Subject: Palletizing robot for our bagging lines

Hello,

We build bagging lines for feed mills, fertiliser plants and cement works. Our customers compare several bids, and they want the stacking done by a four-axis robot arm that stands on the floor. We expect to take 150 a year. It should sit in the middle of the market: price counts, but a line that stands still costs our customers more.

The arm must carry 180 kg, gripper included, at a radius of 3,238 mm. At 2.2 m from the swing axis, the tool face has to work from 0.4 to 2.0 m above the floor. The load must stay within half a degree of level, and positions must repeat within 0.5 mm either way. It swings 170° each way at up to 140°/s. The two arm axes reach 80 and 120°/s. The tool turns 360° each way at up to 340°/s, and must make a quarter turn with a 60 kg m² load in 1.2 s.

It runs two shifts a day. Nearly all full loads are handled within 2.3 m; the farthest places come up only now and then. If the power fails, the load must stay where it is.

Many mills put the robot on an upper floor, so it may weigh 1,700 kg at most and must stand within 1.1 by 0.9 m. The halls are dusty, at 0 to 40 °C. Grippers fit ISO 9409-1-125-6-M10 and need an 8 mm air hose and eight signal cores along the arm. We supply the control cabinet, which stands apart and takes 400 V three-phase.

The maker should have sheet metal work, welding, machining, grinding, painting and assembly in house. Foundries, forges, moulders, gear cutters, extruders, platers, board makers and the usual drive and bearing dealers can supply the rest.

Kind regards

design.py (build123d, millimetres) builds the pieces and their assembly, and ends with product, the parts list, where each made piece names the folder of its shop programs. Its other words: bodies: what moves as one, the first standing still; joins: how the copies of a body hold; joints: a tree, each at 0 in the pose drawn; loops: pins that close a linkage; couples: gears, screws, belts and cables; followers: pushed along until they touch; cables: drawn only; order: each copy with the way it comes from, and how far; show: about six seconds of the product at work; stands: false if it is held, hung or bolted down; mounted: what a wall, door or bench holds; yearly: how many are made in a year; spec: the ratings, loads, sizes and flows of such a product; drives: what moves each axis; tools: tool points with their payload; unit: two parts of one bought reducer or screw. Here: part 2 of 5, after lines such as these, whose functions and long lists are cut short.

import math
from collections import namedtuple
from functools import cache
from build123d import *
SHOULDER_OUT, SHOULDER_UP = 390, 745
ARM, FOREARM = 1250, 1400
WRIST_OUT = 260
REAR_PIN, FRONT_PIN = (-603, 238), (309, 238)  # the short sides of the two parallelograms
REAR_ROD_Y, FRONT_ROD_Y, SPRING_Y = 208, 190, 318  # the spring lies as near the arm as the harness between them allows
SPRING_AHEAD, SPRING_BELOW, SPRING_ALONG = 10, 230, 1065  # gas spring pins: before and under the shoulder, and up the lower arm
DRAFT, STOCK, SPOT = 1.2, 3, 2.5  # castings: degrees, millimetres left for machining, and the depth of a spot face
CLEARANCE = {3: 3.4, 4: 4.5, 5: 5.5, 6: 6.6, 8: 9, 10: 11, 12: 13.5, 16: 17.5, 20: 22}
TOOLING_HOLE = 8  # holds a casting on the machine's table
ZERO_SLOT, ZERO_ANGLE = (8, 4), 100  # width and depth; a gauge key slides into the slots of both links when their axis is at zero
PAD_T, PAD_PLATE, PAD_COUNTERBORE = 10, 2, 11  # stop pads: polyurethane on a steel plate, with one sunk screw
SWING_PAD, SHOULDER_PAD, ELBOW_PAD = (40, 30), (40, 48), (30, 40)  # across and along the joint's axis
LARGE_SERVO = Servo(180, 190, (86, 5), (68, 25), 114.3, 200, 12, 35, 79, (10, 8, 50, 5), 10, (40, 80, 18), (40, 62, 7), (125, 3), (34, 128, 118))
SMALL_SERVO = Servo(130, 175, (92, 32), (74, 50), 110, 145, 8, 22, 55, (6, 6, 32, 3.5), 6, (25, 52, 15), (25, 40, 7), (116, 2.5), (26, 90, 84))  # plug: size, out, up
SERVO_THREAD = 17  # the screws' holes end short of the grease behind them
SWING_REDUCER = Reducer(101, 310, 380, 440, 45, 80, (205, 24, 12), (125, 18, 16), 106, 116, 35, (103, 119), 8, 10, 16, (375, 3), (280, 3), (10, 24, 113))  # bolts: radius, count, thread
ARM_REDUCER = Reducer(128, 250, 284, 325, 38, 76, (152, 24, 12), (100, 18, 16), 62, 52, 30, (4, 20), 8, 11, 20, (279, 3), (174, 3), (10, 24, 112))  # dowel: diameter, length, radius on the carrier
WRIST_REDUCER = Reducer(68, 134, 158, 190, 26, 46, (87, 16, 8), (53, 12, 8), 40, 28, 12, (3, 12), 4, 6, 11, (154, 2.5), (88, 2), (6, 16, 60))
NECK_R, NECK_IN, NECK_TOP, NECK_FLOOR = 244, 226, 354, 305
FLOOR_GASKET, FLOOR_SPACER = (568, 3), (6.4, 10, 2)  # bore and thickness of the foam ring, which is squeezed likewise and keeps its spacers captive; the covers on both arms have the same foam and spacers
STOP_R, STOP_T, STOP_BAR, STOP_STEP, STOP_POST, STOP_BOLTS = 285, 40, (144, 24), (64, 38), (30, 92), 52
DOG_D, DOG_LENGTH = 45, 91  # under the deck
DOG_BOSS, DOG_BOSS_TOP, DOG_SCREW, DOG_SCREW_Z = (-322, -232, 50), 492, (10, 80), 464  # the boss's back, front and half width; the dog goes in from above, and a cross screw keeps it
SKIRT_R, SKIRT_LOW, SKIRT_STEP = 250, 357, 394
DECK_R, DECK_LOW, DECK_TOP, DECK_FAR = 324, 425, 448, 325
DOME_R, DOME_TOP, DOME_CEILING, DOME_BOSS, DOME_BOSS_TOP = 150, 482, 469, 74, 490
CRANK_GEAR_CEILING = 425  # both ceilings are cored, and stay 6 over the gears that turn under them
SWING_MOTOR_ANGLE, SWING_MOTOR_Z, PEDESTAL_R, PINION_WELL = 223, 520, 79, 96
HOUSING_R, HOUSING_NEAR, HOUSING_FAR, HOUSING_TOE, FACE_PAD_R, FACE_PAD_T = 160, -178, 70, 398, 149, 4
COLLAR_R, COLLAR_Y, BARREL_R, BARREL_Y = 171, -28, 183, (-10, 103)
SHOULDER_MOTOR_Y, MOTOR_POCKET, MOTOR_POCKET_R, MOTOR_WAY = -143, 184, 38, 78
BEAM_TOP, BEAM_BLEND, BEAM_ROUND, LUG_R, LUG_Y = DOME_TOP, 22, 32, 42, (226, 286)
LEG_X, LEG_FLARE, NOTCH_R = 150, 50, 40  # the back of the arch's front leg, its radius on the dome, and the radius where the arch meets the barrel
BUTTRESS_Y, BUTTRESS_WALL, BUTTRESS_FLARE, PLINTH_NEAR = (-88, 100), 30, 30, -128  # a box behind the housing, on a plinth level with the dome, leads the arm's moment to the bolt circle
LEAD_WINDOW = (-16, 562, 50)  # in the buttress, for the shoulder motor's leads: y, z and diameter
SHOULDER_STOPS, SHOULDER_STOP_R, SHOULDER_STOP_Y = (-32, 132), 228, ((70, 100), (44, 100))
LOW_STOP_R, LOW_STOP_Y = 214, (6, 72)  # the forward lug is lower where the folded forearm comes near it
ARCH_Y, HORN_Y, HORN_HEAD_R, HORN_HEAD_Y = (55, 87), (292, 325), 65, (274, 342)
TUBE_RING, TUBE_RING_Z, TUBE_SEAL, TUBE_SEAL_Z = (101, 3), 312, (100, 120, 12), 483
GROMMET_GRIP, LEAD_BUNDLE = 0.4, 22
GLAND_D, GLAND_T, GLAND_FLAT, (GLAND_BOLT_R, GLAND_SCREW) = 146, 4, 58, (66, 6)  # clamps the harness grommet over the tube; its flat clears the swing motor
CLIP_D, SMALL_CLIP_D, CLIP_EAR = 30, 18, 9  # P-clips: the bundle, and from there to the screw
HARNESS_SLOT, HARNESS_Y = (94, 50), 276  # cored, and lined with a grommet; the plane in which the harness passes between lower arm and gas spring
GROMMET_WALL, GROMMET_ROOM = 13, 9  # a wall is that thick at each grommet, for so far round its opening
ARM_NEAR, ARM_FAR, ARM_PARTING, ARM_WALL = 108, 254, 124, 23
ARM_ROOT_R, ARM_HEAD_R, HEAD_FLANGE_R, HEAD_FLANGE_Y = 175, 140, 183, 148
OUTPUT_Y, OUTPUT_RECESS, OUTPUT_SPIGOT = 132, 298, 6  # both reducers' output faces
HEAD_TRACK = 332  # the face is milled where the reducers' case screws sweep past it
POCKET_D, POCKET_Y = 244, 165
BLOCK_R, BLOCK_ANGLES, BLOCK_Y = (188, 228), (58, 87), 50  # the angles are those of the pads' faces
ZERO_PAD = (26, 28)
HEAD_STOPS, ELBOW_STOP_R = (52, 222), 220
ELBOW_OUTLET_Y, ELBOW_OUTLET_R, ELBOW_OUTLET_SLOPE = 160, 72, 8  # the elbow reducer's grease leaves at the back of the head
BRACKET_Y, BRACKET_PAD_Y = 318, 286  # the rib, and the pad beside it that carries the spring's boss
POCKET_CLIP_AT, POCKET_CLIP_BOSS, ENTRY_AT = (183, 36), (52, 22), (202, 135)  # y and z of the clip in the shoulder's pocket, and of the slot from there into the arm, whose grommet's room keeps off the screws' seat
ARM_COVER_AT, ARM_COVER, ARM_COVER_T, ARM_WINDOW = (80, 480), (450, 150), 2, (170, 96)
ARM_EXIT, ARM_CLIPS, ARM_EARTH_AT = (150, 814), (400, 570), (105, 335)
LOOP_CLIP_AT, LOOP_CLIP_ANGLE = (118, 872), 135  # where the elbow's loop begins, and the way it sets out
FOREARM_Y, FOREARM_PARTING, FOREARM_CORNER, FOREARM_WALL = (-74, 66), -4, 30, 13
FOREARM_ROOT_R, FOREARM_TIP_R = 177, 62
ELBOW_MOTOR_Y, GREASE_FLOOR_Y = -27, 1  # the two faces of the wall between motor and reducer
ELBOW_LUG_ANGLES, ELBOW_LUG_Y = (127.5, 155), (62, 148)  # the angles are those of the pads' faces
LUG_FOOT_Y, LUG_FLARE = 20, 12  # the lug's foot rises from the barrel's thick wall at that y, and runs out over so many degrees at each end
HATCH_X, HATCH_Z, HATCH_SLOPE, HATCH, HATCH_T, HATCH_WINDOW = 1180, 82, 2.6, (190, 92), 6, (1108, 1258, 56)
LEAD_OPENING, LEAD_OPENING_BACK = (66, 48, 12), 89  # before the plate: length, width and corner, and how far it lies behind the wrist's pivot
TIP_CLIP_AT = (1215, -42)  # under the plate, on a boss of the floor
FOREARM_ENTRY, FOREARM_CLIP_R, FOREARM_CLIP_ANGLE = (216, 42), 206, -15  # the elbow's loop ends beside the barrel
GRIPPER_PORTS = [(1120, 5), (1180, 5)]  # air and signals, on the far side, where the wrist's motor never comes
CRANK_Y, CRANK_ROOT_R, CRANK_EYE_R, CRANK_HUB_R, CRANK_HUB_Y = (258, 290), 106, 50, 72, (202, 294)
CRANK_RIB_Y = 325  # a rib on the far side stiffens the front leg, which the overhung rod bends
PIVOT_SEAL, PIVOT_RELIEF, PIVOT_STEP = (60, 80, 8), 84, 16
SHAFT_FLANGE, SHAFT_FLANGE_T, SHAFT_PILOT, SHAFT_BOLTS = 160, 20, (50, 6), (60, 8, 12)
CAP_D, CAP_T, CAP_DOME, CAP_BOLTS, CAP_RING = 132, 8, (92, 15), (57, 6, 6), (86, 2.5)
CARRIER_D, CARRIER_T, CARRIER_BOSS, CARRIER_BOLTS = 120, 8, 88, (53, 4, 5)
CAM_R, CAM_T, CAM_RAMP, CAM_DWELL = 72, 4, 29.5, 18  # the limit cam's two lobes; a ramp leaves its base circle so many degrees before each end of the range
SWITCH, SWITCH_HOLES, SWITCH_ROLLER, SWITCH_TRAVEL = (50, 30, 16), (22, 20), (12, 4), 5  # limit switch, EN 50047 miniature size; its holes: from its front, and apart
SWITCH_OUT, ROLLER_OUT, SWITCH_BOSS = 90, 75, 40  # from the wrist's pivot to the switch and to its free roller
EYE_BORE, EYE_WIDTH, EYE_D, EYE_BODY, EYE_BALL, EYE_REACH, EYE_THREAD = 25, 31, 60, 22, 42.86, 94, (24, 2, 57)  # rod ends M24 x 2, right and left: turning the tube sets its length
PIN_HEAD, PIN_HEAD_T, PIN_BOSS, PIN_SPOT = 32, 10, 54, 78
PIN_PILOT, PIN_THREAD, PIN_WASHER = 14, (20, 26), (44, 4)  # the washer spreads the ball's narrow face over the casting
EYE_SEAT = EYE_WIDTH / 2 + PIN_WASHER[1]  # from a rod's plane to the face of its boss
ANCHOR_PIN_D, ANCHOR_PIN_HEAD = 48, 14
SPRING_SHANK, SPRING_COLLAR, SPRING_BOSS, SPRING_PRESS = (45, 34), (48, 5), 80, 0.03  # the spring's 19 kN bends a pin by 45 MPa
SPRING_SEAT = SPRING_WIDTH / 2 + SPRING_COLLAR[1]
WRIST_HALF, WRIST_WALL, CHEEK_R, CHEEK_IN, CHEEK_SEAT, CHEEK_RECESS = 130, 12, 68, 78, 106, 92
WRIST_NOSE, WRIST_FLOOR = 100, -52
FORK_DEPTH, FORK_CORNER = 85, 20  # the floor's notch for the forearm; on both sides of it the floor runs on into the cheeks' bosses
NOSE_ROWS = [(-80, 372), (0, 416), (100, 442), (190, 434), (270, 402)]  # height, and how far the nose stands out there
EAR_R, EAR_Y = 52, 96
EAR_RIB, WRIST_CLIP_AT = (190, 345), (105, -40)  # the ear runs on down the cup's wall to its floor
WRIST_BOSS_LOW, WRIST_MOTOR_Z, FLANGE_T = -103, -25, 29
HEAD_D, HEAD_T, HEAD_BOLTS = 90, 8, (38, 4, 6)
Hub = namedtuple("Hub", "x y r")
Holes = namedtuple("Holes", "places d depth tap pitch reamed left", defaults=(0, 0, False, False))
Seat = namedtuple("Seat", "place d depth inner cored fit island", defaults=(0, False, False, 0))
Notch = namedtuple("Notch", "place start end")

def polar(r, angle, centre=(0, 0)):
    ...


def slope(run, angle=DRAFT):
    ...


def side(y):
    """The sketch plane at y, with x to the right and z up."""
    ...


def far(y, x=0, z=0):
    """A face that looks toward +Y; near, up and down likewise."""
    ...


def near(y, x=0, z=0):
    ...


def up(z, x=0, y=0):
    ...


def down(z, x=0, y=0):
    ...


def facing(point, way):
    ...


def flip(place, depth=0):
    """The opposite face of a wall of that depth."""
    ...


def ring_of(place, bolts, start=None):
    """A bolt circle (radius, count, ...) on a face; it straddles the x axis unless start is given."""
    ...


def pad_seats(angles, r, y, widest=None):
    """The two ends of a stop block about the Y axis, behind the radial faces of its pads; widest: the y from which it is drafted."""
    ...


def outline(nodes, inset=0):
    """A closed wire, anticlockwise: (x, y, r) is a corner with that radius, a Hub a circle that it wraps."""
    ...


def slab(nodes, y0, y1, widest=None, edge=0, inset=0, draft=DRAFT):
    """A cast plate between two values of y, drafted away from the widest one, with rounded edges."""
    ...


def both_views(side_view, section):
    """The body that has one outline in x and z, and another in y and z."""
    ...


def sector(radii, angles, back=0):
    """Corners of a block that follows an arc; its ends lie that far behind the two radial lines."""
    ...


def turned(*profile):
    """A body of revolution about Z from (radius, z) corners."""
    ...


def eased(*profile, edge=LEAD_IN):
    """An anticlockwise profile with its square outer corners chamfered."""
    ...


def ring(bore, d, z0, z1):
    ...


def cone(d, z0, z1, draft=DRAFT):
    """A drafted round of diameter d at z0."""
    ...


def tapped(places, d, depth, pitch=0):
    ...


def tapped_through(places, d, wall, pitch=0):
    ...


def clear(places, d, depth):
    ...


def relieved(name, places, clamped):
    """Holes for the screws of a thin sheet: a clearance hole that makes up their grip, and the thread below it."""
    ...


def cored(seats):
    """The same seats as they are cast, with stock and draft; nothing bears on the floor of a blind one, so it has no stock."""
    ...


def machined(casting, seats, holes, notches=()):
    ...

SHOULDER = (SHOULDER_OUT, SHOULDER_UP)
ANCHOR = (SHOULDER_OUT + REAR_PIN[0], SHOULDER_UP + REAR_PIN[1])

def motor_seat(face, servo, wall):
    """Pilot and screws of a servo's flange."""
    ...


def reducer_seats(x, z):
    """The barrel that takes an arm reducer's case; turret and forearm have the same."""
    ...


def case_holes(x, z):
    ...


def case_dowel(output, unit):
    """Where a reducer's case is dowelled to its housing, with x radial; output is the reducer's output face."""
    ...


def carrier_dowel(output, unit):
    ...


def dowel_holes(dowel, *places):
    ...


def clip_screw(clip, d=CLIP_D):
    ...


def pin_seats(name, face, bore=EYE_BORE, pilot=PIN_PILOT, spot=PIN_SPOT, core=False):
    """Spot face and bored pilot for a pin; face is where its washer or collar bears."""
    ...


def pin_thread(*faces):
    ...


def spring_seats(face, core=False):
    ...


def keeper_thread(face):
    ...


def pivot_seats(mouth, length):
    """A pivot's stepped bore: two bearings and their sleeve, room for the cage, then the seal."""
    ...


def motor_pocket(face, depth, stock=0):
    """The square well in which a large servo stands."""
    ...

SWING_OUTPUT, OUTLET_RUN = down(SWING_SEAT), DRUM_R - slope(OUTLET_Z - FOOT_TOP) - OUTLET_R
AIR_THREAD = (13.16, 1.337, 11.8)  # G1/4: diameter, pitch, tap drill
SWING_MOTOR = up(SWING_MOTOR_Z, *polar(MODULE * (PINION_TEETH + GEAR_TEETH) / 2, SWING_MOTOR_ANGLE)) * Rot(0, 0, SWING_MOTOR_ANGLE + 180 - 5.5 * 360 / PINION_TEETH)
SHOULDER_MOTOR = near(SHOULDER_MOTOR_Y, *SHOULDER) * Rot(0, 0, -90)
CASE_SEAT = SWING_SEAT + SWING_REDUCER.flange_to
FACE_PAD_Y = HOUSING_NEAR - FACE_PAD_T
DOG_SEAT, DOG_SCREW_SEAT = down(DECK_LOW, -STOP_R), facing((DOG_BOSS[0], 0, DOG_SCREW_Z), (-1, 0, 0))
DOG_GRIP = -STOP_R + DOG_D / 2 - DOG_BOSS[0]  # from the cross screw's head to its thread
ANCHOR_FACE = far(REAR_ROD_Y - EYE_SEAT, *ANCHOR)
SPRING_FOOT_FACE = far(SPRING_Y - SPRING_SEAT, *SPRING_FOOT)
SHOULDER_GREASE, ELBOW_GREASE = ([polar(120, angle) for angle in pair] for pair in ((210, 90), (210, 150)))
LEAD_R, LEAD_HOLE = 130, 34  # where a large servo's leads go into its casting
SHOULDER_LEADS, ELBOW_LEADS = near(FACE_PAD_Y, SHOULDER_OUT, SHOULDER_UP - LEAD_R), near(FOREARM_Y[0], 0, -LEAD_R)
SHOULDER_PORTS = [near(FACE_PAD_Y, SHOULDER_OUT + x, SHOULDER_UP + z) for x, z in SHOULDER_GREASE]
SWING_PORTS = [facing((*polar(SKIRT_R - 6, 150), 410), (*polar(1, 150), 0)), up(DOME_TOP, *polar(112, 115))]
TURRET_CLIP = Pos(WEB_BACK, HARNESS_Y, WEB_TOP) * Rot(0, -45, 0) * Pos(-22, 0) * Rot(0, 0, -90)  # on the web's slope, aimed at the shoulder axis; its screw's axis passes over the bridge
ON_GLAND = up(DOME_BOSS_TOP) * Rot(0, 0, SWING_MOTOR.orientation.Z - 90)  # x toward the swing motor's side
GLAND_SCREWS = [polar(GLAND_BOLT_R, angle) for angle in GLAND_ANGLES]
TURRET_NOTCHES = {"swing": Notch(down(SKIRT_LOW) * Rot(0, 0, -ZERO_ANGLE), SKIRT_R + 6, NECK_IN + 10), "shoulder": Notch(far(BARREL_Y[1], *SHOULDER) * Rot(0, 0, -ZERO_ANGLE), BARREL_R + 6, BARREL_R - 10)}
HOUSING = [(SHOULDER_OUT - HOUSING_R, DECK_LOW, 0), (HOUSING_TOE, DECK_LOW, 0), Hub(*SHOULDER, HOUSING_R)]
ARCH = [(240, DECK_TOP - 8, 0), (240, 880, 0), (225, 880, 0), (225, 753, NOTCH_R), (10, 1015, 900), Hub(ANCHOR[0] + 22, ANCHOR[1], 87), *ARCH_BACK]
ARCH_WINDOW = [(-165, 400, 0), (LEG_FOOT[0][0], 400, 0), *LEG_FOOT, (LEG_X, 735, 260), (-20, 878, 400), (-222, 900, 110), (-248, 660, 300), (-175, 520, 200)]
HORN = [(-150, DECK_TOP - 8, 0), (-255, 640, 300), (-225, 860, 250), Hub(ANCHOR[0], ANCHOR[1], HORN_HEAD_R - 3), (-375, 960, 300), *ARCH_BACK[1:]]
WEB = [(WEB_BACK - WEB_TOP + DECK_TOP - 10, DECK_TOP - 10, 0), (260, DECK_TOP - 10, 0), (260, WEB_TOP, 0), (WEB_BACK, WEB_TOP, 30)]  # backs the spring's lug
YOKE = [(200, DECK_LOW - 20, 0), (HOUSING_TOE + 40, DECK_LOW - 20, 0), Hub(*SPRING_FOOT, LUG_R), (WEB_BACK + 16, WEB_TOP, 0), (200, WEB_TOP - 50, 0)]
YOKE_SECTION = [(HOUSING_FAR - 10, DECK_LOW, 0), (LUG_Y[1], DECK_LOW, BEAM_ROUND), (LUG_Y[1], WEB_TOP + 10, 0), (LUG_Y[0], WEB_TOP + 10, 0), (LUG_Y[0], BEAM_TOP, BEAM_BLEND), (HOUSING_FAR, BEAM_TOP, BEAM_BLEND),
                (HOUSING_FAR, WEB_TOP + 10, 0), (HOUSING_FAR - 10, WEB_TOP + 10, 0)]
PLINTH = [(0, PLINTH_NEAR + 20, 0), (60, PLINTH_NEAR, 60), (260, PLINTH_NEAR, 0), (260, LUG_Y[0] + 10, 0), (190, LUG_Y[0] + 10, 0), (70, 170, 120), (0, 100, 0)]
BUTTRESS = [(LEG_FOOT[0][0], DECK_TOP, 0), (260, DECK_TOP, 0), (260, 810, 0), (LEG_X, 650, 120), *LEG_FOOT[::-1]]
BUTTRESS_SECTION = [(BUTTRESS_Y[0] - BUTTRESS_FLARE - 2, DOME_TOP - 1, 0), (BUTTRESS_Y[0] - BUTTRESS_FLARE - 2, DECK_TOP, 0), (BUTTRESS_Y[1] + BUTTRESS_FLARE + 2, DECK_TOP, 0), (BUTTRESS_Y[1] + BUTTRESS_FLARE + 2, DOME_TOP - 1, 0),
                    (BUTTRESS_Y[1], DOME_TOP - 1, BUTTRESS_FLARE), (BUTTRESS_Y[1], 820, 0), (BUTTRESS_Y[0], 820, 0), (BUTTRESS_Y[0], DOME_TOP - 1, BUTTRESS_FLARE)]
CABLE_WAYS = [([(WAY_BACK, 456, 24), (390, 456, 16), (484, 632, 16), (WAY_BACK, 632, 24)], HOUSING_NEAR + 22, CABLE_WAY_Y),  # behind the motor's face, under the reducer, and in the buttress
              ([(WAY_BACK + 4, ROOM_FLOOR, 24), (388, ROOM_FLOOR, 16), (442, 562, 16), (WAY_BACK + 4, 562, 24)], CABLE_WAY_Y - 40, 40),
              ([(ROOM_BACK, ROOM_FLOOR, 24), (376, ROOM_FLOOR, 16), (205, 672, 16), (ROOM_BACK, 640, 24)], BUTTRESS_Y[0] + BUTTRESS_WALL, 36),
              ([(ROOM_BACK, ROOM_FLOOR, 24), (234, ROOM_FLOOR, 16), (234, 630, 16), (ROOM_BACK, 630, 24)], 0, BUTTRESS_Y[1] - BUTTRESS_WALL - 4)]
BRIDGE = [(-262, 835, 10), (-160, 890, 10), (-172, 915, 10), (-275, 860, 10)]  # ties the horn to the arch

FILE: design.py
TURRET_SEATS = {
    "swing flange": Seat(down(CASE_SEAT - STOCK), SWING_REDUCER.flange + 6, STOCK, SWING_REDUCER.body - 10),
    "swing pilot": Seat(down(CASE_SEAT), SWING_REDUCER.body, 24, SWING_REDUCER.body - 12, fit=True),
    "dog": Seat(DOG_SEAT, DOG_D, DOG_BOSS_TOP - DECK_LOW + 5, DOG_D - 12, True, True),
    "tube seal": Seat(down(DOME_CEILING), TUBE_SEAL[1], TUBE_SEAL_Z - DOME_CEILING, TUBE_SEAL[0] + 8, fit=True),
    "swing motor face": Seat(SWING_MOTOR * up(STOCK), 232, STOCK, PINION_WELL - 8),
    "swing motor pilot": motor_seat(SWING_MOTOR, LARGE_SERVO, 0)[0]._replace(inner=PINION_WELL - 8),
    "shoulder motor pilot": motor_seat(SHOULDER_MOTOR, LARGE_SERVO, 0)[0]._replace(inner=70),
    **reducer_seats(*SHOULDER),
    "anchor pin": Seat(far(HORN_HEAD_Y[1], *ANCHOR), ANCHOR_PIN_D, HORN_HEAD_Y[1] - HORN_HEAD_Y[0] + 5, ANCHOR_PIN_D - 12, True, True),
    "anchor spot": Seat(ANCHOR_FACE * up(SPOT), ANCHOR_PIN_D - 1, SPOT),
    "anchor pilot": Seat(ANCHOR_FACE, EYE_BORE, PIN_PILOT + 2),
    **spring_seats(SPRING_FOOT_FACE, core=True),
}
TURRET_HOLES = {
    "swing case": tapped(ring_of(down(CASE_SEAT), SWING_REDUCER.case_bolts), 12, 26),
    "swing dowel": dowel_holes(SWING_REDUCER.dowel, case_dowel(SWING_OUTPUT, SWING_REDUCER)),
    "dog screw": clear([DOG_SCREW_SEAT], DOG_SCREW[0], DOG_GRIP - DOG_D / 2),
    "dog thread": tapped([DOG_SCREW_SEAT * up(2 - DOG_GRIP)], DOG_SCREW[0], DOG_SCREW[1] - DOG_GRIP + 4),
    "gland": tapped([ON_GLAND * Pos(*at) for at in GLAND_SCREWS], GLAND_SCREW, 9),
    "swing motor": motor_seat(SWING_MOTOR, LARGE_SERVO, SERVO_THREAD)[1],
    "shoulder motor": motor_seat(SHOULDER_MOTOR, LARGE_SERVO, SERVO_THREAD)[1],
    "shoulder case": case_holes(*SHOULDER),
    "shoulder dowel": dowel_holes(ARM_REDUCER.dowel, case_dowel(far(OUTPUT_Y, *SHOULDER), ARM_REDUCER)),
    "anchor pin": pin_thread(ANCHOR_FACE),
    "keeper": keeper_thread(SPRING_FOOT_FACE),
    "clip": tapped([clip_screw(TURRET_CLIP)], 6, 13),
    "shoulder leads": Holes([SHOULDER_LEADS], LEAD_HOLE, 30),
    "shoulder ways": Holes(SHOULDER_PORTS, TOOLING_HOLE, 82),
    "shoulder ports": tapped(SHOULDER_PORTS, 10, 11, 1),
    "swing ways": Holes(SWING_PORTS[:1], TOOLING_HOLE, 68),
    "swing fill": tapped(SWING_PORTS[:1], 10, 11, 1),
    "swing vent": tapped_through(SWING_PORTS[1:], 10, DOME_TOP - DOME_CEILING, 1),
    "tooling": Holes([up(DECK_TOP, *at) for at in ((-110, 262), (190, 312), (130, -262), (-252, -150))], TOOLING_HOLE, DECK_TOP - DECK_LOW + 1),
    "side tooling": Holes([face(y, -330, z) for z in (700, 880) for face, y in ((far, HORN_Y[1] - 2), (near, ARCH_Y[0]))], TOOLING_HOLE, 34),
}


def stop_lug(angle, reach, turn, centre=(0, 0), root=165):
    """A lug on a barrel: a radial face at that angle, and a back that runs out over turn degrees."""
    corners = [(*polar(root, angle, centre), 0), (*polar(reach, angle, centre), 0), (*polar(reach, angle + 0.15 * turn, centre), 30), (*polar(root, angle + turn, centre), 0)]
    return corners if turn > 0 else corners[::-1]


@cache
def turret_casting():
    axis = far(0, *SHOULDER)
    with BuildPart() as turret:
        with BuildSketch(Plane.XZ) as profile:  # skirt, deck, and the dome over the centre gear
            Polygon((0, SKIRT_LOW), (SKIRT_R, SKIRT_LOW), (SKIRT_R, SKIRT_STEP), (SKIRT_R - 6, SKIRT_STEP + 6), (SKIRT_R - 6, DECK_LOW), (DECK_R, DECK_LOW), (DECK_R, DECK_TOP),
                    (DOME_R, DECK_TOP), (DOME_R, DOME_TOP), (DOME_BOSS, DOME_TOP), (DOME_BOSS, DOME_BOSS_TOP), (0, DOME_BOSS_TOP), align=None)
            fillet([v for v in profile.vertices() if v.X > 1 and v.Y > DECK_LOW], 3)
        revolve(axis=Axis.Z)
        with BuildSketch(Plane.XY.offset(DECK_LOW)), Locations((-DECK_R - 4, ARCH_Y[0] - 8)):  # floor under arch and horn
            Rectangle(DECK_R + 250, DECK_FAR + 12 - ARCH_Y[0], align=Align.MIN)
        extrude(amount=DECK_TOP - DECK_LOW)
        with BuildSketch(Plane.XY.offset(DECK_TOP - 4)), Locations((DOG_BOSS[0], -DOG_BOSS[2])):  # the dog's boss runs on into the arch
            RectangleRounded(DOG_BOSS[1] - DOG_BOSS[0], DOG_BOSS[2] + ARCH_Y[1] - 6, 22, align=Align.MIN)
        extrude(amount=DOG_BOSS_TOP - DECK_TOP + 4)
        with Locations(SWING_MOTOR):
            add(turned((0, STOCK), (PEDESTAL_R, STOCK), (PEDESTAL_R, DECK_LOW + 5 - SWING_MOTOR_Z), (0, DECK_LOW + 5 - SWING_MOTOR_Z)))
            with Locations(*ring_of(Location(), (LARGE_SERVO.circle / 2 - 8, 4))):
                add(turned((0, 0), (20, 0), (20, -42), (10, -50), (0, -50)))
        with BuildSketch(SWING_MOTOR * up(STOCK)):
            RectangleRounded(LARGE_SERVO.frame + 2, LARGE_SERVO.frame + 2, 36)
        extrude(amount=-STOCK - 12)
        housing = slab(HOUSING, HOUSING_NEAR, HOUSING_FAR)
        add(housing.fillet(4, [e for e in housing.faces().sort_by(Axis.Y)[0].edges() if e.center().Z > DECK_LOW + 1]))
        add([both_views(YOKE, YOKE_SECTION) & slab(HOUSING, 0, DECK_FAR), slab(WEB, *LUG_Y)])  # the beam under the arm, turned up into the spring's lug
        add([extrude(Face(outline(PLINTH)).moved(up(DECK_TOP - 4)), DOME_TOP - DECK_TOP + 4, (0, 0, 1), mode=Mode.PRIVATE), both_views(BUTTRESS, BUTTRESS_SECTION)])
        with Locations(axis):
            add(turned((0, FACE_PAD_Y), (FACE_PAD_R - 1, FACE_PAD_Y), (FACE_PAD_R, HOUSING_NEAR + 1), (FACE_PAD_R, COLLAR_Y), (COLLAR_R - 3, COLLAR_Y), (COLLAR_R, COLLAR_Y + 3), (COLLAR_R, BARREL_Y[0]),
                       (BARREL_R - 3, BARREL_Y[0]), (BARREL_R, BARREL_Y[0] + 3), (BARREL_R, BARREL_Y[1] - 3), (BARREL_R - 3, BARREL_Y[1]), (0, BARREL_Y[1])))
        for angle, turn, across in zip(SHOULDER_STOPS, (-32, 36), SHOULDER_STOP_Y):
            add(slab(stop_lug(angle, SHOULDER_STOP_R, turn, SHOULDER), *across))
        add(slab(stop_lug(SHOULDER_STOPS[0], LOW_STOP_R, -32, SHOULDER), *LOW_STOP_Y))
        add(slab(ARCH, *ARCH_Y, edge=5).cut(slab(ARCH_WINDOW, ARCH_Y[0] - 1, ARCH_Y[1] + 1)))
        add(slab(HORN, HORN_Y[0], HORN_Y[1] - 2, edge=5))
        add(slab(BRIDGE, ARCH_Y[1] - 8, HORN_Y[0] + 8))
        with Locations(far(0, *ANCHOR)):
            add(turned(*eased((0, HORN_HEAD_Y[0]), (HORN_HEAD_R, HORN_HEAD_Y[0]), (HORN_HEAD_R, HORN_HEAD_Y[1]), (0, HORN_HEAD_Y[1]), edge=3)))
        add(ANCHOR_FACE * cone(ANCHOR_PIN_D - 3, SPOT, ARCH_Y[1] - 5 - ANCHOR_FACE.position.Y, -3))
        add(SPRING_FOOT_FACE * cone(SPRING_BOSS, SPOT, LUG_Y[1] - 5 - SPRING_FOOT_FACE.position.Y, -3))
        add(turned((0, 340), (NECK_IN, 340), (NECK_IN, CASE_SEAT - STOCK), (SWING_REDUCER.body / 2 - STOCK, CASE_SEAT - STOCK), (SWING_REDUCER.body / 2 - STOCK, 408), (166, CRANK_GEAR_CEILING),
                   (144, CRANK_GEAR_CEILING), (136, CRANK_GEAR_CEILING + 8),
                   (136, DOME_CEILING - 4), (132, DOME_CEILING), (54, DOME_CEILING), (54, 500), (0, 500)), mode=Mode.SUBTRACT)  # grease room of the swing drive
        add(SWING_MOTOR * ring(0, PINION_WELL, 416 - SWING_MOTOR_Z, 10), mode=Mode.SUBTRACT)
        inside = ARM_REDUCER.body / 2
        grease = axis * turned((0, SHOULDER_MOTOR_Y + 34), (120, SHOULDER_MOTOR_Y + 34), (126, SHOULDER_MOTOR_Y + 40), (126, -24), (inside + 2, -8), (inside + 2, 30), (inside - STOCK, 34), (inside - STOCK, 70), (0, 70))
        add(grease.cut(Solid.make_box(400, 200, 100, Plane((SHOULDER_OUT - 200, -235, SHOULDER_UP - 192)))), mode=Mode.SUBTRACT)
        add(axis * ring(0, MOTOR_WAY, SHOULDER_MOTOR_Y - 5, 0), mode=Mode.SUBTRACT)
        add(motor_pocket(SHOULDER_MOTOR, 44, STOCK), mode=Mode.SUBTRACT)
        add(cored(TURRET_SEATS), mode=Mode.SUBTRACT)
        add(up(DOG_BOSS_TOP, -STOP_R) * cone(DOG_D + 10, 2, -10, 45), mode=Mode.SUBTRACT)  # the dog's lead-in
        add([slab(*way, edge=12) for way in CABLE_WAYS], mode=Mode.SUBTRACT)
        add(facing((LEG_X, *LEAD_WINDOW[:2]), (1, 0, 0)) * turned((0, -20), (LEAD_WINDOW[2] / 2 + 20, -20), (LEAD_WINDOW[2] / 2, 5), (LEAD_WINDOW[2] / 2, BUTTRESS_WALL + 15), (0, BUTTRESS_WALL + 15)), mode=Mode.SUBTRACT)
        add(SHOULDER_LEADS * cone(LEAD_HOLE + 2 * GROMMET_ROOM, -GROMMET_WALL, -40, -2), mode=Mode.SUBTRACT)
    return turret.part


def make_turret():
    with BuildPart() as turret:
        add(turret_casting())
        add(motor_pocket(SHOULDER_MOTOR, 44), mode=Mode.SUBTRACT)
    return machined(turret.part, TURRET_SEATS, TURRET_HOLES, TURRET_NOTCHES.values())


# ================================================================ lower arm (origin on the shoulder axis, Z along the arm)
ARM_OUTLINE = [Hub(0, 0, ARM_ROOT_R), (252, 570, 3600), Hub(0, ARM, ARM_HEAD_R), (-22, 900, 1100), (-40, 420, 1100)]
HEAD_FLANGE = [(-20, 900, 0), (150, 900, 0), Hub(0, ARM, HEAD_FLANGE_R), (-80, 1035, 220)]
BRACKET = [(176, 800, 14), (126, 1160, 14), (84, 1160, 14), Hub(0, SPRING_ALONG, 48), (86, 950, 120), (134, 800, 14)]
BRACKET_RIB = [*BRACKET[:3], (80, SPRING_ALONG, 300), (100, 950, 300), BRACKET[-1]]
BRACKET_ROOM = [(138, 880, 8), (114, 1100, 8), Hub(0, SPRING_ALONG, 35), (104, 962, 60)]
SPRING_HEAD_FACE = far(SPRING_Y - SPRING_SEAT, 0, SPRING_ALONG)
ARM_AXES = {"shoulder": 0, "elbow": ARM}
BLOCK_BUMPERS = pad_seats(BLOCK_ANGLES, sum(BLOCK_R) / 2, BLOCK_Y + SHOULDER_PAD[1] / 2 + 2, ARM_NEAR + 4)
ON_ZERO_PAD = near(ARM_NEAR) * Rot(0, 0, ZERO_ANGLE)
ARM_NOTCHES = [Notch(ON_ZERO_PAD * up(ZERO_SLOT[1]), BLOCK_R[0] + ZERO_PAD[0] + 6, BLOCK_R[0] - 6), Notch(near(ARM_NEAR, 0, ARM) * Rot(0, 0, ZERO_ANGLE), BARREL_R + 6, BARREL_R - 10)]
ELBOW_OUTLET = Pos(slope(ELBOW_OUTLET_Y - ARM_PARTING) - ARM_HEAD_R, ELBOW_OUTLET_Y, ARM) * Rot(0, 0, -ELBOW_OUTLET_SLOPE) * Rot(0, -90, 0)
ELBOW_OUTLET_RUN = -ELBOW_OUTLET.position.X - ELBOW_OUTLET_R
ARM_SLOT, LOOP_CLIP = near(ARM_NEAR, *ARM_EXIT) * Rot(0, 0, 90), near(ARM_NEAR, *LOOP_CLIP_AT) * Rot(0, 0, LOOP_CLIP_ANGLE - 90)
ARM_ENTRY, POCKET_CLIP = down(ENTRY_AT[1], 0, ENTRY_AT[0]), far(POCKET_CLIP_AT[0], 0, POCKET_CLIP_AT[1])
ON_ARM_COVER = far(ARM_FAR, *ARM_COVER_AT) * Rot(0, 0, 90)
ARM_WINDOWS = [ON_ARM_COVER * Pos(s * (ARM_COVER[0] / 4 - 10), 0) for s in (-1, 1)]
ARM_COVER_SCREWS = [(u * (ARM_COVER[0] / 2 - 40), v * (ARM_COVER[1] / 2 - 12)) for u in (-1, 0, 1) for v in (-1, 1)]
ARM_CLIP_Y = ARM_NEAR + ARM_WALL + 12
ARM_CLIP_PLACES = [far(ARM_CLIP_Y, ARM_COVER_AT[0] - 10, z) for z in ARM_CLIPS]
ARM_EARTH = far(ARM_NEAR + ARM_WALL, *ARM_EARTH_AT) * Rot(0, 0, 180)
RECESS_Y = OUTPUT_Y - OUTPUT_SPIGOT
ARM_SEATS = {
    **{f"{name} track": Seat(near(ARM_NEAR, 0, z), HEAD_TRACK, STOCK, OUTPUT_RECESS - 6) for name, z in ARM_AXES.items()},
    **{f"{name} recess": Seat(near(RECESS_Y - STOCK, 0, z), OUTPUT_RECESS - 4, STOCK, 160) for name, z in ARM_AXES.items()},
    **{f"{name} pilot": Seat(near(RECESS_Y, 0, z), ARM_REDUCER.carrier, OUTPUT_SPIGOT, 160, fit=True) for name, z in ARM_AXES.items()},
    "shoulder screws": Seat(far(POCKET_Y + STOCK), POCKET_D - 12, STOCK, 160, island=120),
    "elbow screws": Seat(far(POCKET_Y + STOCK, 0, ARM), POCKET_D - 12, STOCK),
    "shaft pilot": Seat(far(POCKET_Y, 0, ARM), SHAFT_PILOT[0], SHAFT_PILOT[1] + 1, fit=True),
    **spring_seats(SPRING_HEAD_FACE),
}
ARM_DRAINS = [far(POCKET_Y - 4, x) for x in (-50, 50)]
ARM_HOLES = {
    "carriers": clear([at for z in ARM_AXES.values() for at in ring_of(far(POCKET_Y, 0, z), ARM_REDUCER.carrier_bolts)], 16, POCKET_Y - OUTPUT_Y),
    "crank shaft": tapped(ring_of(far(POCKET_Y, 0, ARM), SHAFT_BOLTS), 12, 18),
    "dowels": dowel_holes(ARM_REDUCER.dowel, *(carrier_dowel(far(OUTPUT_Y, 0, z), ARM_REDUCER) for z in ARM_AXES.values())),
    "keeper": keeper_thread(SPRING_HEAD_FACE),
    "outlet way": Holes([ELBOW_OUTLET], TOOLING_HOLE, ELBOW_OUTLET_RUN + 4),
    "outlet plug": tapped([ELBOW_OUTLET], 10, 11, 1),
    "outlet": Holes([near(OUTPUT_Y, -ELBOW_OUTLET_R, ARM)], TOOLING_HOLE, ELBOW_OUTLET_Y - OUTPUT_Y - slope(ELBOW_OUTLET_RUN, ELBOW_OUTLET_SLOPE)),
    "earth": tapped([ARM_EARTH], 5, 9),
    **relieved("cover", [ON_ARM_COVER * Pos(*at) for at in ARM_COVER_SCREWS], FLOOR_SPACER[2] + ARM_COVER_T),
    "clips": tapped([clip_screw(at) for at in (POCKET_CLIP, *ARM_CLIP_PLACES, LOOP_CLIP)], 6, 13),
    "bumpers": tapped(BLOCK_BUMPERS, 6, 12),
    "drain ways": Holes(ARM_DRAINS, TOOLING_HOLE, 28),
    "drains": tapped(ARM_DRAINS, 10, 11, 1),
    "tooling": Holes([far(HEAD_FLANGE_Y, *polar(HEAD_TRACK / 2 + TOOLING_HOLE, angle, (0, ARM))) for angle in (90, 150)], TOOLING_HOLE, HEAD_FLANGE_Y - ARM_NEAR + 1),
}

@cache
def arm_outer():
    levels = [(ARM_NEAR, 8), (ARM_NEAR + 8, slope(ARM_PARTING - ARM_NEAR - 8)), (ARM_PARTING, 0), (ARM_FAR - 22, slope(ARM_FAR - 22 - ARM_PARTING)), (ARM_FAR, 8)]
    with BuildPart() as arm:
        add(Solid.make_loft([side(y) * outline(ARM_OUTLINE, inset) for y, inset in levels], ruled=True))
        add(slab(HEAD_FLANGE, ARM_NEAR, HEAD_FLANGE_Y, ARM_PARTING))
        for angle, turn in zip(HEAD_STOPS, (-42, 24)):
            add(slab(stop_lug(angle, ELBOW_STOP_R, turn, (0, ARM)), ARM_NEAR, HEAD_FLANGE_Y, ARM_PARTING))
        add(slab(sector(BLOCK_R, BLOCK_ANGLES, PAD_T), BLOCK_Y, ARM_NEAR + 4, ARM_NEAR + 4))
        with BuildSketch(ON_ZERO_PAD * up(-1, BLOCK_R[0])):
            RectangleRounded(*ZERO_PAD, 4, align=(Align.MIN, Align.CENTER))
        extrude(amount=ZERO_SLOT[1] + 1, taper=5)
        add([slab(BRACKET, ARM_FAR - 16, BRACKET_PAD_Y, ARM_FAR - 16, 6, 2), slab(BRACKET_RIB, ARM_FAR - 16, BRACKET_Y, ARM_FAR - 16, 6)])
        add(SPRING_HEAD_FACE * cone(SPRING_BOSS, SPOT, BRACKET_PAD_Y - 8 - SPRING_HEAD_FACE.position.Y, -3))
        for z in ARM_AXES.values():
            add(near(ARM_NEAR, 0, z) * cone(OUTPUT_RECESS, 1, ARM_NEAR - RECESS_Y + STOCK, 3), mode=Mode.SUBTRACT)
            add(near(ARM_NEAR, 0, z) * cone(168, 0, ARM_NEAR - OUTPUT_Y - 3, 3), mode=Mode.SUBTRACT)
            add(far(POCKET_Y + STOCK, 0, z) * cone(POCKET_D - 6, 0, BRACKET_Y - POCKET_Y, -2), mode=Mode.SUBTRACT)
        add(far(ARM_FAR) * cone(172, 0, POCKET_Y - 4 - ARM_FAR, 2), mode=Mode.SUBTRACT)
        with BuildSketch(POCKET_CLIP * Pos(7, 0)):
            RectangleRounded(*POCKET_CLIP_BOSS, 10)
        extrude(amount=POCKET_Y - 6 - POCKET_CLIP_AT[0], taper=-2)
    return arm.part


@cache
def arm_room():
    with BuildPart() as room:
        add(slab(ARM_OUTLINE, ARM_NEAR + ARM_WALL, ARM_FAR - ARM_WALL, ARM_PARTING, 10, ARM_WALL))
        add(slab(BRACKET_ROOM, ARM_FAR - ARM_WALL - 14, BRACKET_PAD_Y - ARM_WALL, edge=6))
        with Locations(*[far(ARM_PARTING, 0, z) for z in ARM_AXES.values()]):
            Cylinder(ARM_ROOT_R - 10, 400, mode=Mode.SUBTRACT)
        add(SPRING_HEAD_FACE * turned((0, -74), (20, -74), (22, -50), (SPRING_BOSS / 2 - 2, -50), (SPRING_BOSS / 2, 0), (0, 0)), mode=Mode.SUBTRACT)  # the spring pin's boss runs on inside
        add([at * Pos(10, 0) * cone(64, 0, -16, -8) for at in ARM_CLIP_PLACES], mode=Mode.SUBTRACT)
        with BuildSketch(*(at * up(2) for at in ARM_WINDOWS)):
            RectangleRounded(*ARM_WINDOW, 30)
        extrude(amount=-ARM_WALL - 6)
        for at in (ARM_ENTRY, ARM_SLOT):  # the harness comes in from the shoulder's pocket and leaves toward the forearm
            with BuildSketch(at * up(2)):
                SlotOverall(*HARNESS_SLOT)
            extrude(amount=-GROMMET_WALL - 4)
        for at, depth in ((ARM_ENTRY, 40), (flip(ARM_ENTRY, GROMMET_WALL), 30), (flip(ARM_SLOT, GROMMET_WALL), ARM_WALL)):  # room for the grommets' lips
            with BuildSketch(at):
                SlotOverall(*(size + 2 * GROMMET_ROOM for size in HARNESS_SLOT))
            extrude(amount=depth)
    return room.part


def make_lower_arm():
    with BuildPart() as arm:
        add(arm_outer())
        add(arm_room(), mode=Mode.SUBTRACT)
    return machined(arm.part, ARM_SEATS, ARM_HOLES, ARM_NOTCHES)


@cache
def arm_cover_blank():
    with BuildSketch() as blank:
        RectangleRounded(*ARM_COVER, 36)
        with Locations(*ARM_COVER_SCREWS):
            Circle(CLEARANCE[6] / 2, mode=Mode.SUBTRACT)
    return blank.sketch


@cache
def arm_gasket_blank():
    with BuildSketch() as blank:
        RectangleRounded(*ARM_COVER, 36)
        with Locations(*[(s * (ARM_COVER[0] / 4 - 10), 0) for s in (-1, 1)]):
            RectangleRounded(*ARM_WINDOW, 30, mode=Mode.SUBTRACT)
        with Locations(*ARM_COVER_SCREWS):
            Circle((FLOOR_SPACER[1] - GROMMET_GRIP) / 2, mode=Mode.SUBTRACT)
    return blank.sketch


def make_arm_gasket():
    with BuildPart() as gasket:
        extrude(arm_gasket_blank(), FLOOR_GASKET[1])
    return gasket.part


def make_arm_cover():
    with BuildPart() as cover:
        extrude(arm_cover_blank(), ARM_COVER_T)
    return cover.part


# ================================================================ forearm (origin on the elbow axis, X along the arm)
FOREARM_CREST = [Hub(0, 0, FOREARM_ROOT_R), (420, -110, 4000), (1000, -70, 8000), Hub(FOREARM, 0, FOREARM_TIP_R), (1000, 81, 10000), (500, 124, 14000)]
FOREARM_FACE = [Hub(0, 0, FOREARM_ROOT_R - 4), (400, -82, 1400), (900, -57, 8000), Hub(FOREARM, 0, FOREARM_TIP_R - 3), (900, 64, 8000), (420, 92, 1800)]
ELBOW_MOTOR = near(ELBOW_MOTOR_Y) * Rot(0, 0, -90)
ELBOW_PORTS = [near(FOREARM_Y[0], *at) for at in ELBOW_GREASE]
ELBOW_LUG = sector((BARREL_R + 4, ELBOW_STOP_R), ELBOW_LUG_ANGLES, PAD_T)
LUG_FOOT = [(0, 0, 0), (*polar(BARREL_R - 10, ELBOW_LUG_ANGLES[0] - LUG_FLARE), 0), *ELBOW_LUG[1:4], (*polar(BARREL_R - 10, ELBOW_LUG_ANGLES[1] + LUG_FLARE), 0)]
LUG_BUMPERS = pad_seats(ELBOW_LUG_ANGLES, ELBOW_STOP_R - ELBOW_PAD[0] / 2 - 1, (ARM_NEAR + HEAD_FLANGE_Y) / 2)
ON_HATCH = Pos(HATCH_X, FOREARM_PARTING, HATCH_Z) * Rot(0, HATCH_SLOPE, 0)
HATCH_SCREWS = [(u * (HATCH[0] / 2 - 22), v * (HATCH[1] / 2 - 10)) for u in (-1, 1) for v in (-1, 1)]
GRIPPER_AIR, GRIPPER_SIGNALS = (far(FOREARM_Y[1], *at) for at in GRIPPER_PORTS)
TIP_FACE = far(FOREARM_Y[1] - SPOT, FOREARM)
FOREARM_CLIP = far(FOREARM_Y[1]) * Rot(0, 0, -FOREARM_CLIP_ANGLE) * Pos(FOREARM_CLIP_R, 0)
FOREARM_TOOLING = [face(y, FOREARM - 84, -16) for face, y in zip((near, far), FOREARM_Y)]  # plugged after machining
TIP_CLIP = up(TIP_CLIP_AT[1], TIP_CLIP_AT[0], FOREARM_PARTING) * Rot(0, 0, 90)
ON_LEAD_OPENING = Pos(FOREARM, FOREARM_PARTING) * Rot(0, HATCH_SLOPE, 0) * up(FOREARM_TIP_R, -LEAD_OPENING_BACK)
FOREARM_SLOT = far(FOREARM_Y[1], *FOREARM_ENTRY) * Rot(0, 0, 90)
FOREARM_NOTCH = Notch(far(BARREL_Y[1]) * Rot(0, 0, -ZERO_ANGLE), BARREL_R + 6, BARREL_R - 10)
FOREARM_SEATS = {
    "motor pilot": motor_seat(ELBOW_MOTOR, LARGE_SERVO, 0)[0]._replace(inner=70),
    **reducer_seats(0, 0),
    "tip face": Seat(TIP_FACE * up(SPOT), 2 * CAM_R + 4, SPOT, PIVOT_SEAL[1] - 2 * STOCK),
    **pivot_seats(TIP_FACE, TIP_FACE.position.Y - FOREARM_Y[0]),
}
FOREARM_HOLES = {
    "case": case_holes(0, 0),
    "dowel": dowel_holes(ARM_REDUCER.dowel, case_dowel(far(OUTPUT_Y), ARM_REDUCER)),
    "motor": motor_seat(ELBOW_MOTOR, LARGE_SERVO, SERVO_THREAD)[1],
    "seal carrier": tapped(ring_of(TIP_FACE, CARRIER_BOLTS), 5, 12),
    "hatch": tapped([ON_HATCH * Pos(*at) for at in HATCH_SCREWS], 5, 10),
    "bumpers": tapped(LUG_BUMPERS, 6, 12),
    "air": Holes([GRIPPER_AIR], AIR_THREAD[2], FOREARM_WALL + 8, *AIR_THREAD[:2]),
    "signals": tapped_through([GRIPPER_SIGNALS], 16, FOREARM_WALL, 1.5),
    "clip": tapped_through([clip_screw(FOREARM_CLIP)], 6, FOREARM_WALL),
    "tip clip": tapped([clip_screw(TIP_CLIP, SMALL_CLIP_D)], 6, 13),
    "grease ways": Holes(ELBOW_PORTS, TOOLING_HOLE, 80),
    "tooling": Holes(FOREARM_TOOLING, TOOLING_HOLE, FOREARM_WALL + 3),
    "plugs": tapped_through(FOREARM_TOOLING, 10, FOREARM_WALL, 1),
    "ports": tapped(ELBOW_PORTS, 10, 11, 1),
}


def forearm_section(y, share):
    """The outline at y, that share of the way from the crest to the flat side."""
    nodes = [type(a)(*mixed) if isinstance(a, Hub) else mixed for a, b in zip(FOREARM_CREST, FOREARM_FACE) for mixed in [tuple(p + (q - p) * share for p, q in zip(a, b))]]
    return side(y) * outline(nodes, slope(abs(y - FOREARM_PARTING)))


@cache
def forearm_outer():
    waist = [FOREARM_Y[0] + FOREARM_CORNER, FOREARM_PARTING, FOREARM_Y[1] - FOREARM_CORNER]
    with BuildPart() as arm:
        add(Solid.make_loft([forearm_section(y, 0) for y in waist], ruled=True))
        for start, way in ((waist[0], -1), (waist[2], 1)):  # rounded edges that swell along the arm and fade at both ends
            add(Solid.make_loft([forearm_section(start + way * FOREARM_CORNER * y, share) for y, share in ((0, 0), (0.4, 0.1), (0.72, 0.38), (0.9, 0.7), (1, 1))]))
        with Locations(far(0)):
            add(turned((0, -40), (FOREARM_ROOT_R - 6, -40), (BARREL_R + 2, FOREARM_PARTING), (BARREL_R + 2 - slope(BARREL_Y[1] - 3 - FOREARM_PARTING), BARREL_Y[1] - 3), (BARREL_R - 3, BARREL_Y[1]), (0, BARREL_Y[1])))
        add(slab(ELBOW_LUG, *ELBOW_LUG_Y))
        ramp = turned((0, LUG_FOOT_Y), (BARREL_R, LUG_FOOT_Y), (ELBOW_STOP_R + 2, ELBOW_LUG_Y[0]), (ELBOW_STOP_R + 2, ELBOW_LUG_Y[1]), (0, ELBOW_LUG_Y[1]))
        add(slab(LUG_FOOT, LUG_FOOT_Y, BARREL_Y[1]) & far(0) * ramp)
        with BuildSketch(ON_HATCH):
            RectangleRounded(HATCH[0] - 4, HATCH[1] - 4, 6)
        extrude(amount=-20)
        add(motor_pocket(ELBOW_MOTOR, 60, STOCK), mode=Mode.SUBTRACT)
        add(cored(FOREARM_SEATS), mode=Mode.SUBTRACT)
    return arm.part


@cache
def forearm_room():
    inside = ARM_REDUCER.body / 2
    with BuildPart() as room:
        add(slab(FOREARM_CREST, FOREARM_Y[0] + FOREARM_WALL, FOREARM_Y[1] - FOREARM_WALL, FOREARM_PARTING, 22, FOREARM_WALL))
        lead_way = slab([(-22, -180, 0), (230, -180, 0), (230, -30, 0), (110, -30, 0), (104, -104, 30), (-22, -104, 0)], FOREARM_Y[0], -17)  # for the elbow motor's leads
        add((far(0) * ring(0, 2 * FOREARM_ROOT_R - 10, -100, 100)).cut(lead_way), mode=Mode.SUBTRACT)
        with Locations(far(0, FOREARM)):
            Cylinder(FOREARM_TIP_R - 2, 200, mode=Mode.SUBTRACT)
        with BuildSketch(side(FOREARM_Y[0] + FOREARM_WALL)):  # hollow round the motor's well
            Circle(FOREARM_ROOT_R - 22)
            RectangleRounded(MOTOR_POCKET + 22, MOTOR_POCKET + 22, MOTOR_POCKET_R + 11, mode=Mode.SUBTRACT)
            with Locations(*ELBOW_GREASE):
                Circle(15, mode=Mode.SUBTRACT)
        extrude(amount=FOREARM_Y[0] + FOREARM_WALL + 16)
        add(ELBOW_LEADS * ring(0, LEAD_HOLE, -20, 2))
        with BuildSketch(FOREARM_SLOT * up(2)):
            SlotOverall(*HARNESS_SLOT)
        extrude(amount=-FOREARM_WALL - 6)
        with BuildSketch(Plane.XY.offset(30)), Locations(((HATCH_WINDOW[0] + HATCH_WINDOW[1]) / 2, FOREARM_PARTING)):
            RectangleRounded(HATCH_WINDOW[1] - HATCH_WINDOW[0], HATCH_WINDOW[2], 8)
        extrude(amount=64)
        with BuildSketch(ON_LEAD_OPENING * up(2)):
            RectangleRounded(*LEAD_OPENING)
        extrude(amount=-FOREARM_WALL - 6)
        add(TIP_CLIP * Pos(7, 0) * cone(42, 0, -16, -8), mode=Mode.SUBTRACT)
        with Locations(far(0)):  # grease room behind the reducer
            add(turned((0, ELBOW_MOTOR_Y - 5), (MOTOR_WAY / 2, ELBOW_MOTOR_Y - 5), (MOTOR_WAY / 2, GREASE_FLOOR_Y), (inside, GREASE_FLOOR_Y), (inside + 2, GREASE_FLOOR_Y + 2), (inside + 2, 30), (inside - STOCK, 34), (inside - STOCK, 62), (0, 62)))
        add(far(0, FOREARM) * ring(0, PIVOT_SEAL[1] - 2 * STOCK, FOREARM_Y[0] - 2, FOREARM_Y[1] + 2))
    return room.part


def make_forearm():
    with BuildPart() as arm:
        add(forearm_outer())
        add(forearm_room(), mode=Mode.SUBTRACT)
        add(motor_pocket(ELBOW_MOTOR, 60), mode=Mode.SUBTRACT)
    return machined(arm.part, FOREARM_SEATS, FOREARM_HOLES, [FOREARM_NOTCH])


@cache
def hatch_blank():
    with BuildSketch() as blank:
        RectangleRounded(*HATCH, 6)
        with Locations(*HATCH_SCREWS):
            Circle(CLEARANCE[5] / 2, mode=Mode.SUBTRACT)
    return blank.sketch


@cache
def forearm_gasket_blank():
    with BuildSketch() as blank:
        RectangleRounded(HATCH[0] - 4, HATCH[1] - 4, 6)
        with Locations(((HATCH_WINDOW[0] + HATCH_WINDOW[1]) / 2 - HATCH_X, 0)):
            RectangleRounded(HATCH_WINDOW[1] - HATCH_WINDOW[0], HATCH_WINDOW[2], 8, mode=Mode.SUBTRACT)
        with Locations(*HATCH_SCREWS):
            Circle((FLOOR_SPACER[1] - GROMMET_GRIP) / 2, mode=Mode.SUBTRACT)
    return blank.sketch


def make_forearm_gasket():
    with BuildPart() as gasket:
        extrude(forearm_gasket_blank(), FLOOR_GASKET[1])
    return gasket.part


def make_forearm_plate():
    with BuildPart() as plate:
        extrude(hatch_blank(), HATCH_T)
    return plate.part


# ================================================================ bell crank (origin on the elbow axis)
CRANK = [Hub(0, 0, CRANK_ROOT_R), (140, 124, 300), Hub(*FRONT_PIN, CRANK_EYE_R), (-140, 446, 1500), Hub(*REAR_PIN, CRANK_EYE_R), (-190, 140, 500)]
CRANK_WINDOW = [Hub(-305, 240, 26), (-156, 170, 500), (50, 146, 260), Hub(160, 232, 40), (-75, 388, 620)]
CRANK_RIB = [Hub(50, 76, 18), Hub(*FRONT_PIN, 18)]
CRANK_PARTING = sum(CRANK_Y) / 2
CRANK_FACE = far(CRANK_HUB_Y[1] - 2)
CRANK_PIN_FACES = {"rear": near(REAR_ROD_Y + EYE_SEAT, *REAR_PIN), "front": near(FRONT_ROD_Y + EYE_SEAT, *FRONT_PIN)}
CRANK_SEATS = {
    "hub face": Seat(CRANK_FACE * up(2), CAP_D + 2, 2, PIVOT_SEAL[1] - 2 * STOCK),
    **pivot_seats(CRANK_FACE, CRANK_HUB_Y[1] - 2 - CRANK_HUB_Y[0]),
    **pin_seats("rear", CRANK_PIN_FACES["rear"]),
    **pin_seats("front", CRANK_PIN_FACES["front"]),
}
CRANK_HOLES = {
    "cap": tapped(ring_of(CRANK_FACE, CAP_BOLTS), 6, 14),
    "pins": pin_thread(*CRANK_PIN_FACES.values()),
    "tooling": Holes([far(CRANK_Y[1], *polar(90, angle)) for angle in (30, 150, 270)], TOOLING_HOLE, CRANK_Y[1] - CRANK_Y[0] + 1),
}


@cache
def crank_casting():
    with BuildPart() as crank:
        add(slab(CRANK, *CRANK_Y, CRANK_PARTING, 4))
        add(slab(CRANK_WINDOW, CRANK_Y[0] - 1, CRANK_Y[1] + 1, CRANK_PARTING, draft=-2), mode=Mode.SUBTRACT)
        add(slab(CRANK_RIB, CRANK_PARTING, CRANK_RIB_Y, CRANK_PARTING, 4))
        with Locations(far(0)):
            add([cone(2 * CRANK_HUB_R + 3, CRANK_PARTING, y) for y in CRANK_HUB_Y])
        for face in CRANK_PIN_FACES.values():
            tall = CRANK_Y[0] - face.position.Y
            add(face * turned((0, SPOT), (PIN_BOSS / 2 - 3, SPOT), (PIN_BOSS / 2 - 2, 10 - tall), (40, 9 - tall), (42, -2 - tall), (0, -2 - tall)))
    return crank.part


def crank_bore():
    return far(0) * ring(0, PIVOT_SEAL[1] - 2 * STOCK, CRANK_HUB_Y[0] - 2, CRANK_HUB_Y[1] + 2)


def make_bell_crank():
    with BuildPart() as crank:
        add(crank_casting())
        add(crank_bore(), mode=Mode.SUBTRACT)
    return machined(crank.part, CRANK_SEATS, CRANK_HOLES)


# ================================================================ wrist (origin on its pivot)
WRIST_MOTOR = up(WRIST_MOTOR_Z, WRIST_OUT) * Rot(0, 0, 180)
WRIST_OUTPUT = down(WRIST_BOSS_LOW - WRIST_REDUCER.flange_to, WRIST_OUT)
WRIST_PIN_FACE = far(FRONT_ROD_Y - EYE_SEAT, *FRONT_PIN)
WRIST_PORTS = [up(WRIST_MOTOR_Z, WRIST_OUT, s * 73) for s in (-1, 1)]
WRIST_CLIP = up(WRIST_FLOOR, *WRIST_CLIP_AT)
ON_SWITCH = Pos(SWITCH_OUT, TIP_FACE.position.Y + CARRIER_T - CAM_T / 2)  # the middle of its front, in the cam's plane
SWITCH_SEAT = ON_SWITCH * up(-SWITCH[2] / 2, SWITCH_HOLES[0])
RIM_NEAR, RIM_FAR = [(115, 78), (222, 93), (308, 112), (400, 150), (520, 240)], [(90, 80), (170, 103), (240, 135), (320, 195), (520, 300)]
WRIST_SEATS = {
    "reducer face": Seat(down(WRIST_BOSS_LOW - STOCK, WRIST_OUT), WRIST_REDUCER.flange + 6, STOCK, WRIST_REDUCER.body - 10),
    "reducer pilot": Seat(down(WRIST_BOSS_LOW, WRIST_OUT), WRIST_REDUCER.body, 27, WRIST_REDUCER.body - 12, fit=True),
    "motor face": Seat(WRIST_MOTOR * up(STOCK), WRIST_REDUCER.flange + 1, STOCK, 80),
    "motor pilot": motor_seat(WRIST_MOTOR, SMALL_SERVO, 0)[0]._replace(inner=80),
    "near recess": Seat(near(-WRIST_HALF), CHEEK_RECESS, WRIST_HALF - CHEEK_SEAT, PIVOT_SEAL[0] - 2 * STOCK, fit=True),
    "far recess": Seat(far(WRIST_HALF), CHEEK_RECESS, WRIST_HALF - CHEEK_SEAT, PIVOT_SEAL[0] - 2 * STOCK, fit=True),
    "near bore": Seat(near(-CHEEK_SEAT), PIVOT_SEAL[0], CHEEK_SEAT - CHEEK_IN + 1, PIVOT_SEAL[0] - 2 * STOCK, fit=True),
    "far bore": Seat(far(CHEEK_SEAT), PIVOT_SEAL[0], CHEEK_SEAT - CHEEK_IN + 1, PIVOT_SEAL[0] - 2 * STOCK, fit=True),
    "switch": Seat(SWITCH_SEAT * up(STOCK), SWITCH_BOSS + 4, STOCK),
    **pin_seats("ear", WRIST_PIN_FACE),
}
WRIST_HOLES = {
    "reducer": tapped(ring_of(down(WRIST_BOSS_LOW, WRIST_OUT), WRIST_REDUCER.case_bolts), 8, 18),
    "dowel": dowel_holes(WRIST_REDUCER.dowel, case_dowel(WRIST_OUTPUT, WRIST_REDUCER)),
    "clip": tapped_through([clip_screw(WRIST_CLIP, SMALL_CLIP_D)], 6, WRIST_FLOOR + CHEEK_R),
    "switch": tapped([SWITCH_SEAT * Pos(0, s * SWITCH_HOLES[1] / 2) for s in (-1, 1)], 4, 12),
    "motor": motor_seat(WRIST_MOTOR, SMALL_SERVO, SERVO_THREAD)[1],
    "shaft head": tapped(ring_of(near(-CHEEK_SEAT), HEAD_BOLTS), 6, 14),
    "pin": pin_thread(WRIST_PIN_FACE),
    "grease ways": Holes([at * up(STOCK) for at in WRIST_PORTS], TOOLING_HOLE, 58),
    "ports": tapped(WRIST_PORTS, 10, 11, 1),
    "drains": Holes([up(WRIST_FLOOR, x, s * y) for x, y in ((98, 18), (150, 96)) for s in (-1, 1)], TOOLING_HOLE, WRIST_FLOOR + CHEEK_R + 1),
    "tooling": Holes([face(s * WRIST_HALF, *polar(57, angle)) for face, s in ((near, -1), (far, 1)) for angle in (0, 180)], TOOLING_HOLE, WRIST_HALF - CHEEK_IN + 1),
}


def cup(inset):
    """Flat sides and an elliptical nose that bellies forward."""
    half, sections = WRIST_HALF - inset, []
    for z, nose in NOSE_ROWS:
        corners = [Vector(x, y, z) for x, y in ((nose - WRIST_NOSE, half), (-90, half), (-90, -half), (nose - WRIST_NOSE, -half))]
        front = Edge.make_ellipse(half, WRIST_NOSE - inset, Plane((nose - WRIST_NOSE, 0, z), (0, -1, 0), (0, 0, 1)), 0, 180)
        sections.append(Wire([front, *(Edge.make_line(a, b) for a, b in zip(corners, corners[1:]))]))
    return Solid.make_loft(sections)


def wrist_side(rim, y):
    """The side view: round the pivot, along the floor, and back along the rim."""
    with BuildLine(side(y)) as line:
        ThreePointArc((0, CHEEK_R), (-CHEEK_R, 0), (0, -CHEEK_R))
        Polyline((0, -CHEEK_R), (rim[-1][0], -CHEEK_R), rim[-1])
        Spline(*reversed(rim), (0, CHEEK_R))
    return Wire(line.edges())


@cache
def wrist_casting():
    with BuildPart() as wrist:
        add(cup(0))
        add(cup(WRIST_WALL).split(Plane.XY.offset(WRIST_FLOOR)), mode=Mode.SUBTRACT)
        add(Solid.make_loft([wrist_side(RIM_NEAR, -WRIST_HALF - 5), wrist_side(RIM_FAR, WRIST_HALF + 5)], ruled=True), mode=Mode.INTERSECT)
        with BuildSketch(Plane.XY.offset(WRIST_FLOOR)):  # the forearm's tip passes between the cheeks
            RectangleRounded(2 * FORK_DEPTH, 2 * CHEEK_IN, FORK_CORNER)
        extrude(amount=-CHEEK_R, mode=Mode.SUBTRACT)
        add([face(0) * ring(0, 2 * CHEEK_R - 8, CHEEK_IN, WRIST_HALF - 4) for face in (near, far)])
        with Locations(up(0, WRIST_OUT)):
            add(ring(0, WRIST_REDUCER.flange, WRIST_BOSS_LOW - STOCK, WRIST_MOTOR_Z + STOCK))
            with Locations(*[Rot(0, 0, 30 + 60 * k) for k in range(6)]):
                add(slab([(90, WRIST_BOSS_LOW + 10, 0), (117, -CHEEK_R + 2, 0), (90, -CHEEK_R + 2, 0)], -5, 5))
        add(SWITCH_SEAT * cone(SWITCH_BOSS, STOCK, WRIST_FLOOR - 2 + SWITCH[2] / 2, -2))
        add(slab([(225, 105, 0), (352, 165, 0), Hub(*FRONT_PIN, EAR_R - 12)], EAR_Y + 2, WRIST_HALF - 3))
        add(slab([(EAR_RIB[0], WRIST_FLOOR - 4, 0), (EAR_RIB[1], WRIST_FLOOR - 4, 0), (385, 150, 0), (385, 205, 0), (*FRONT_PIN, 0), (FRONT_PIN[0] - 36, FRONT_PIN[1], 0), (EAR_RIB[0], 100, 40)], EAR_Y + 2, WRIST_HALF - 3) & cup(3))
        with Locations(far(0, *FRONT_PIN)):
            add(turned((0, EAR_Y), (EAR_R - 2, EAR_Y), (EAR_R, EAR_Y + 2), (EAR_R, WRIST_HALF + 2), (PIN_BOSS / 2, WRIST_HALF + 6),
                       (PIN_BOSS / 2 - 2, WRIST_PIN_FACE.position.Y + SPOT), (0, WRIST_PIN_FACE.position.Y + SPOT)))
        with Locations(up(0, WRIST_OUT)):  # grease room
            add(turned((0, -120), (WRIST_REDUCER.body / 2 - STOCK, -120), (WRIST_REDUCER.body / 2 - STOCK, -70), (60, -58), (44, -50), (44, 0), (0, 0)), mode=Mode.SUBTRACT)
        add(far(0) * ring(0, PIVOT_SEAL[0] - 2 * STOCK, -WRIST_HALF - 1, WRIST_HALF + 1), mode=Mode.SUBTRACT)
    return wrist.part
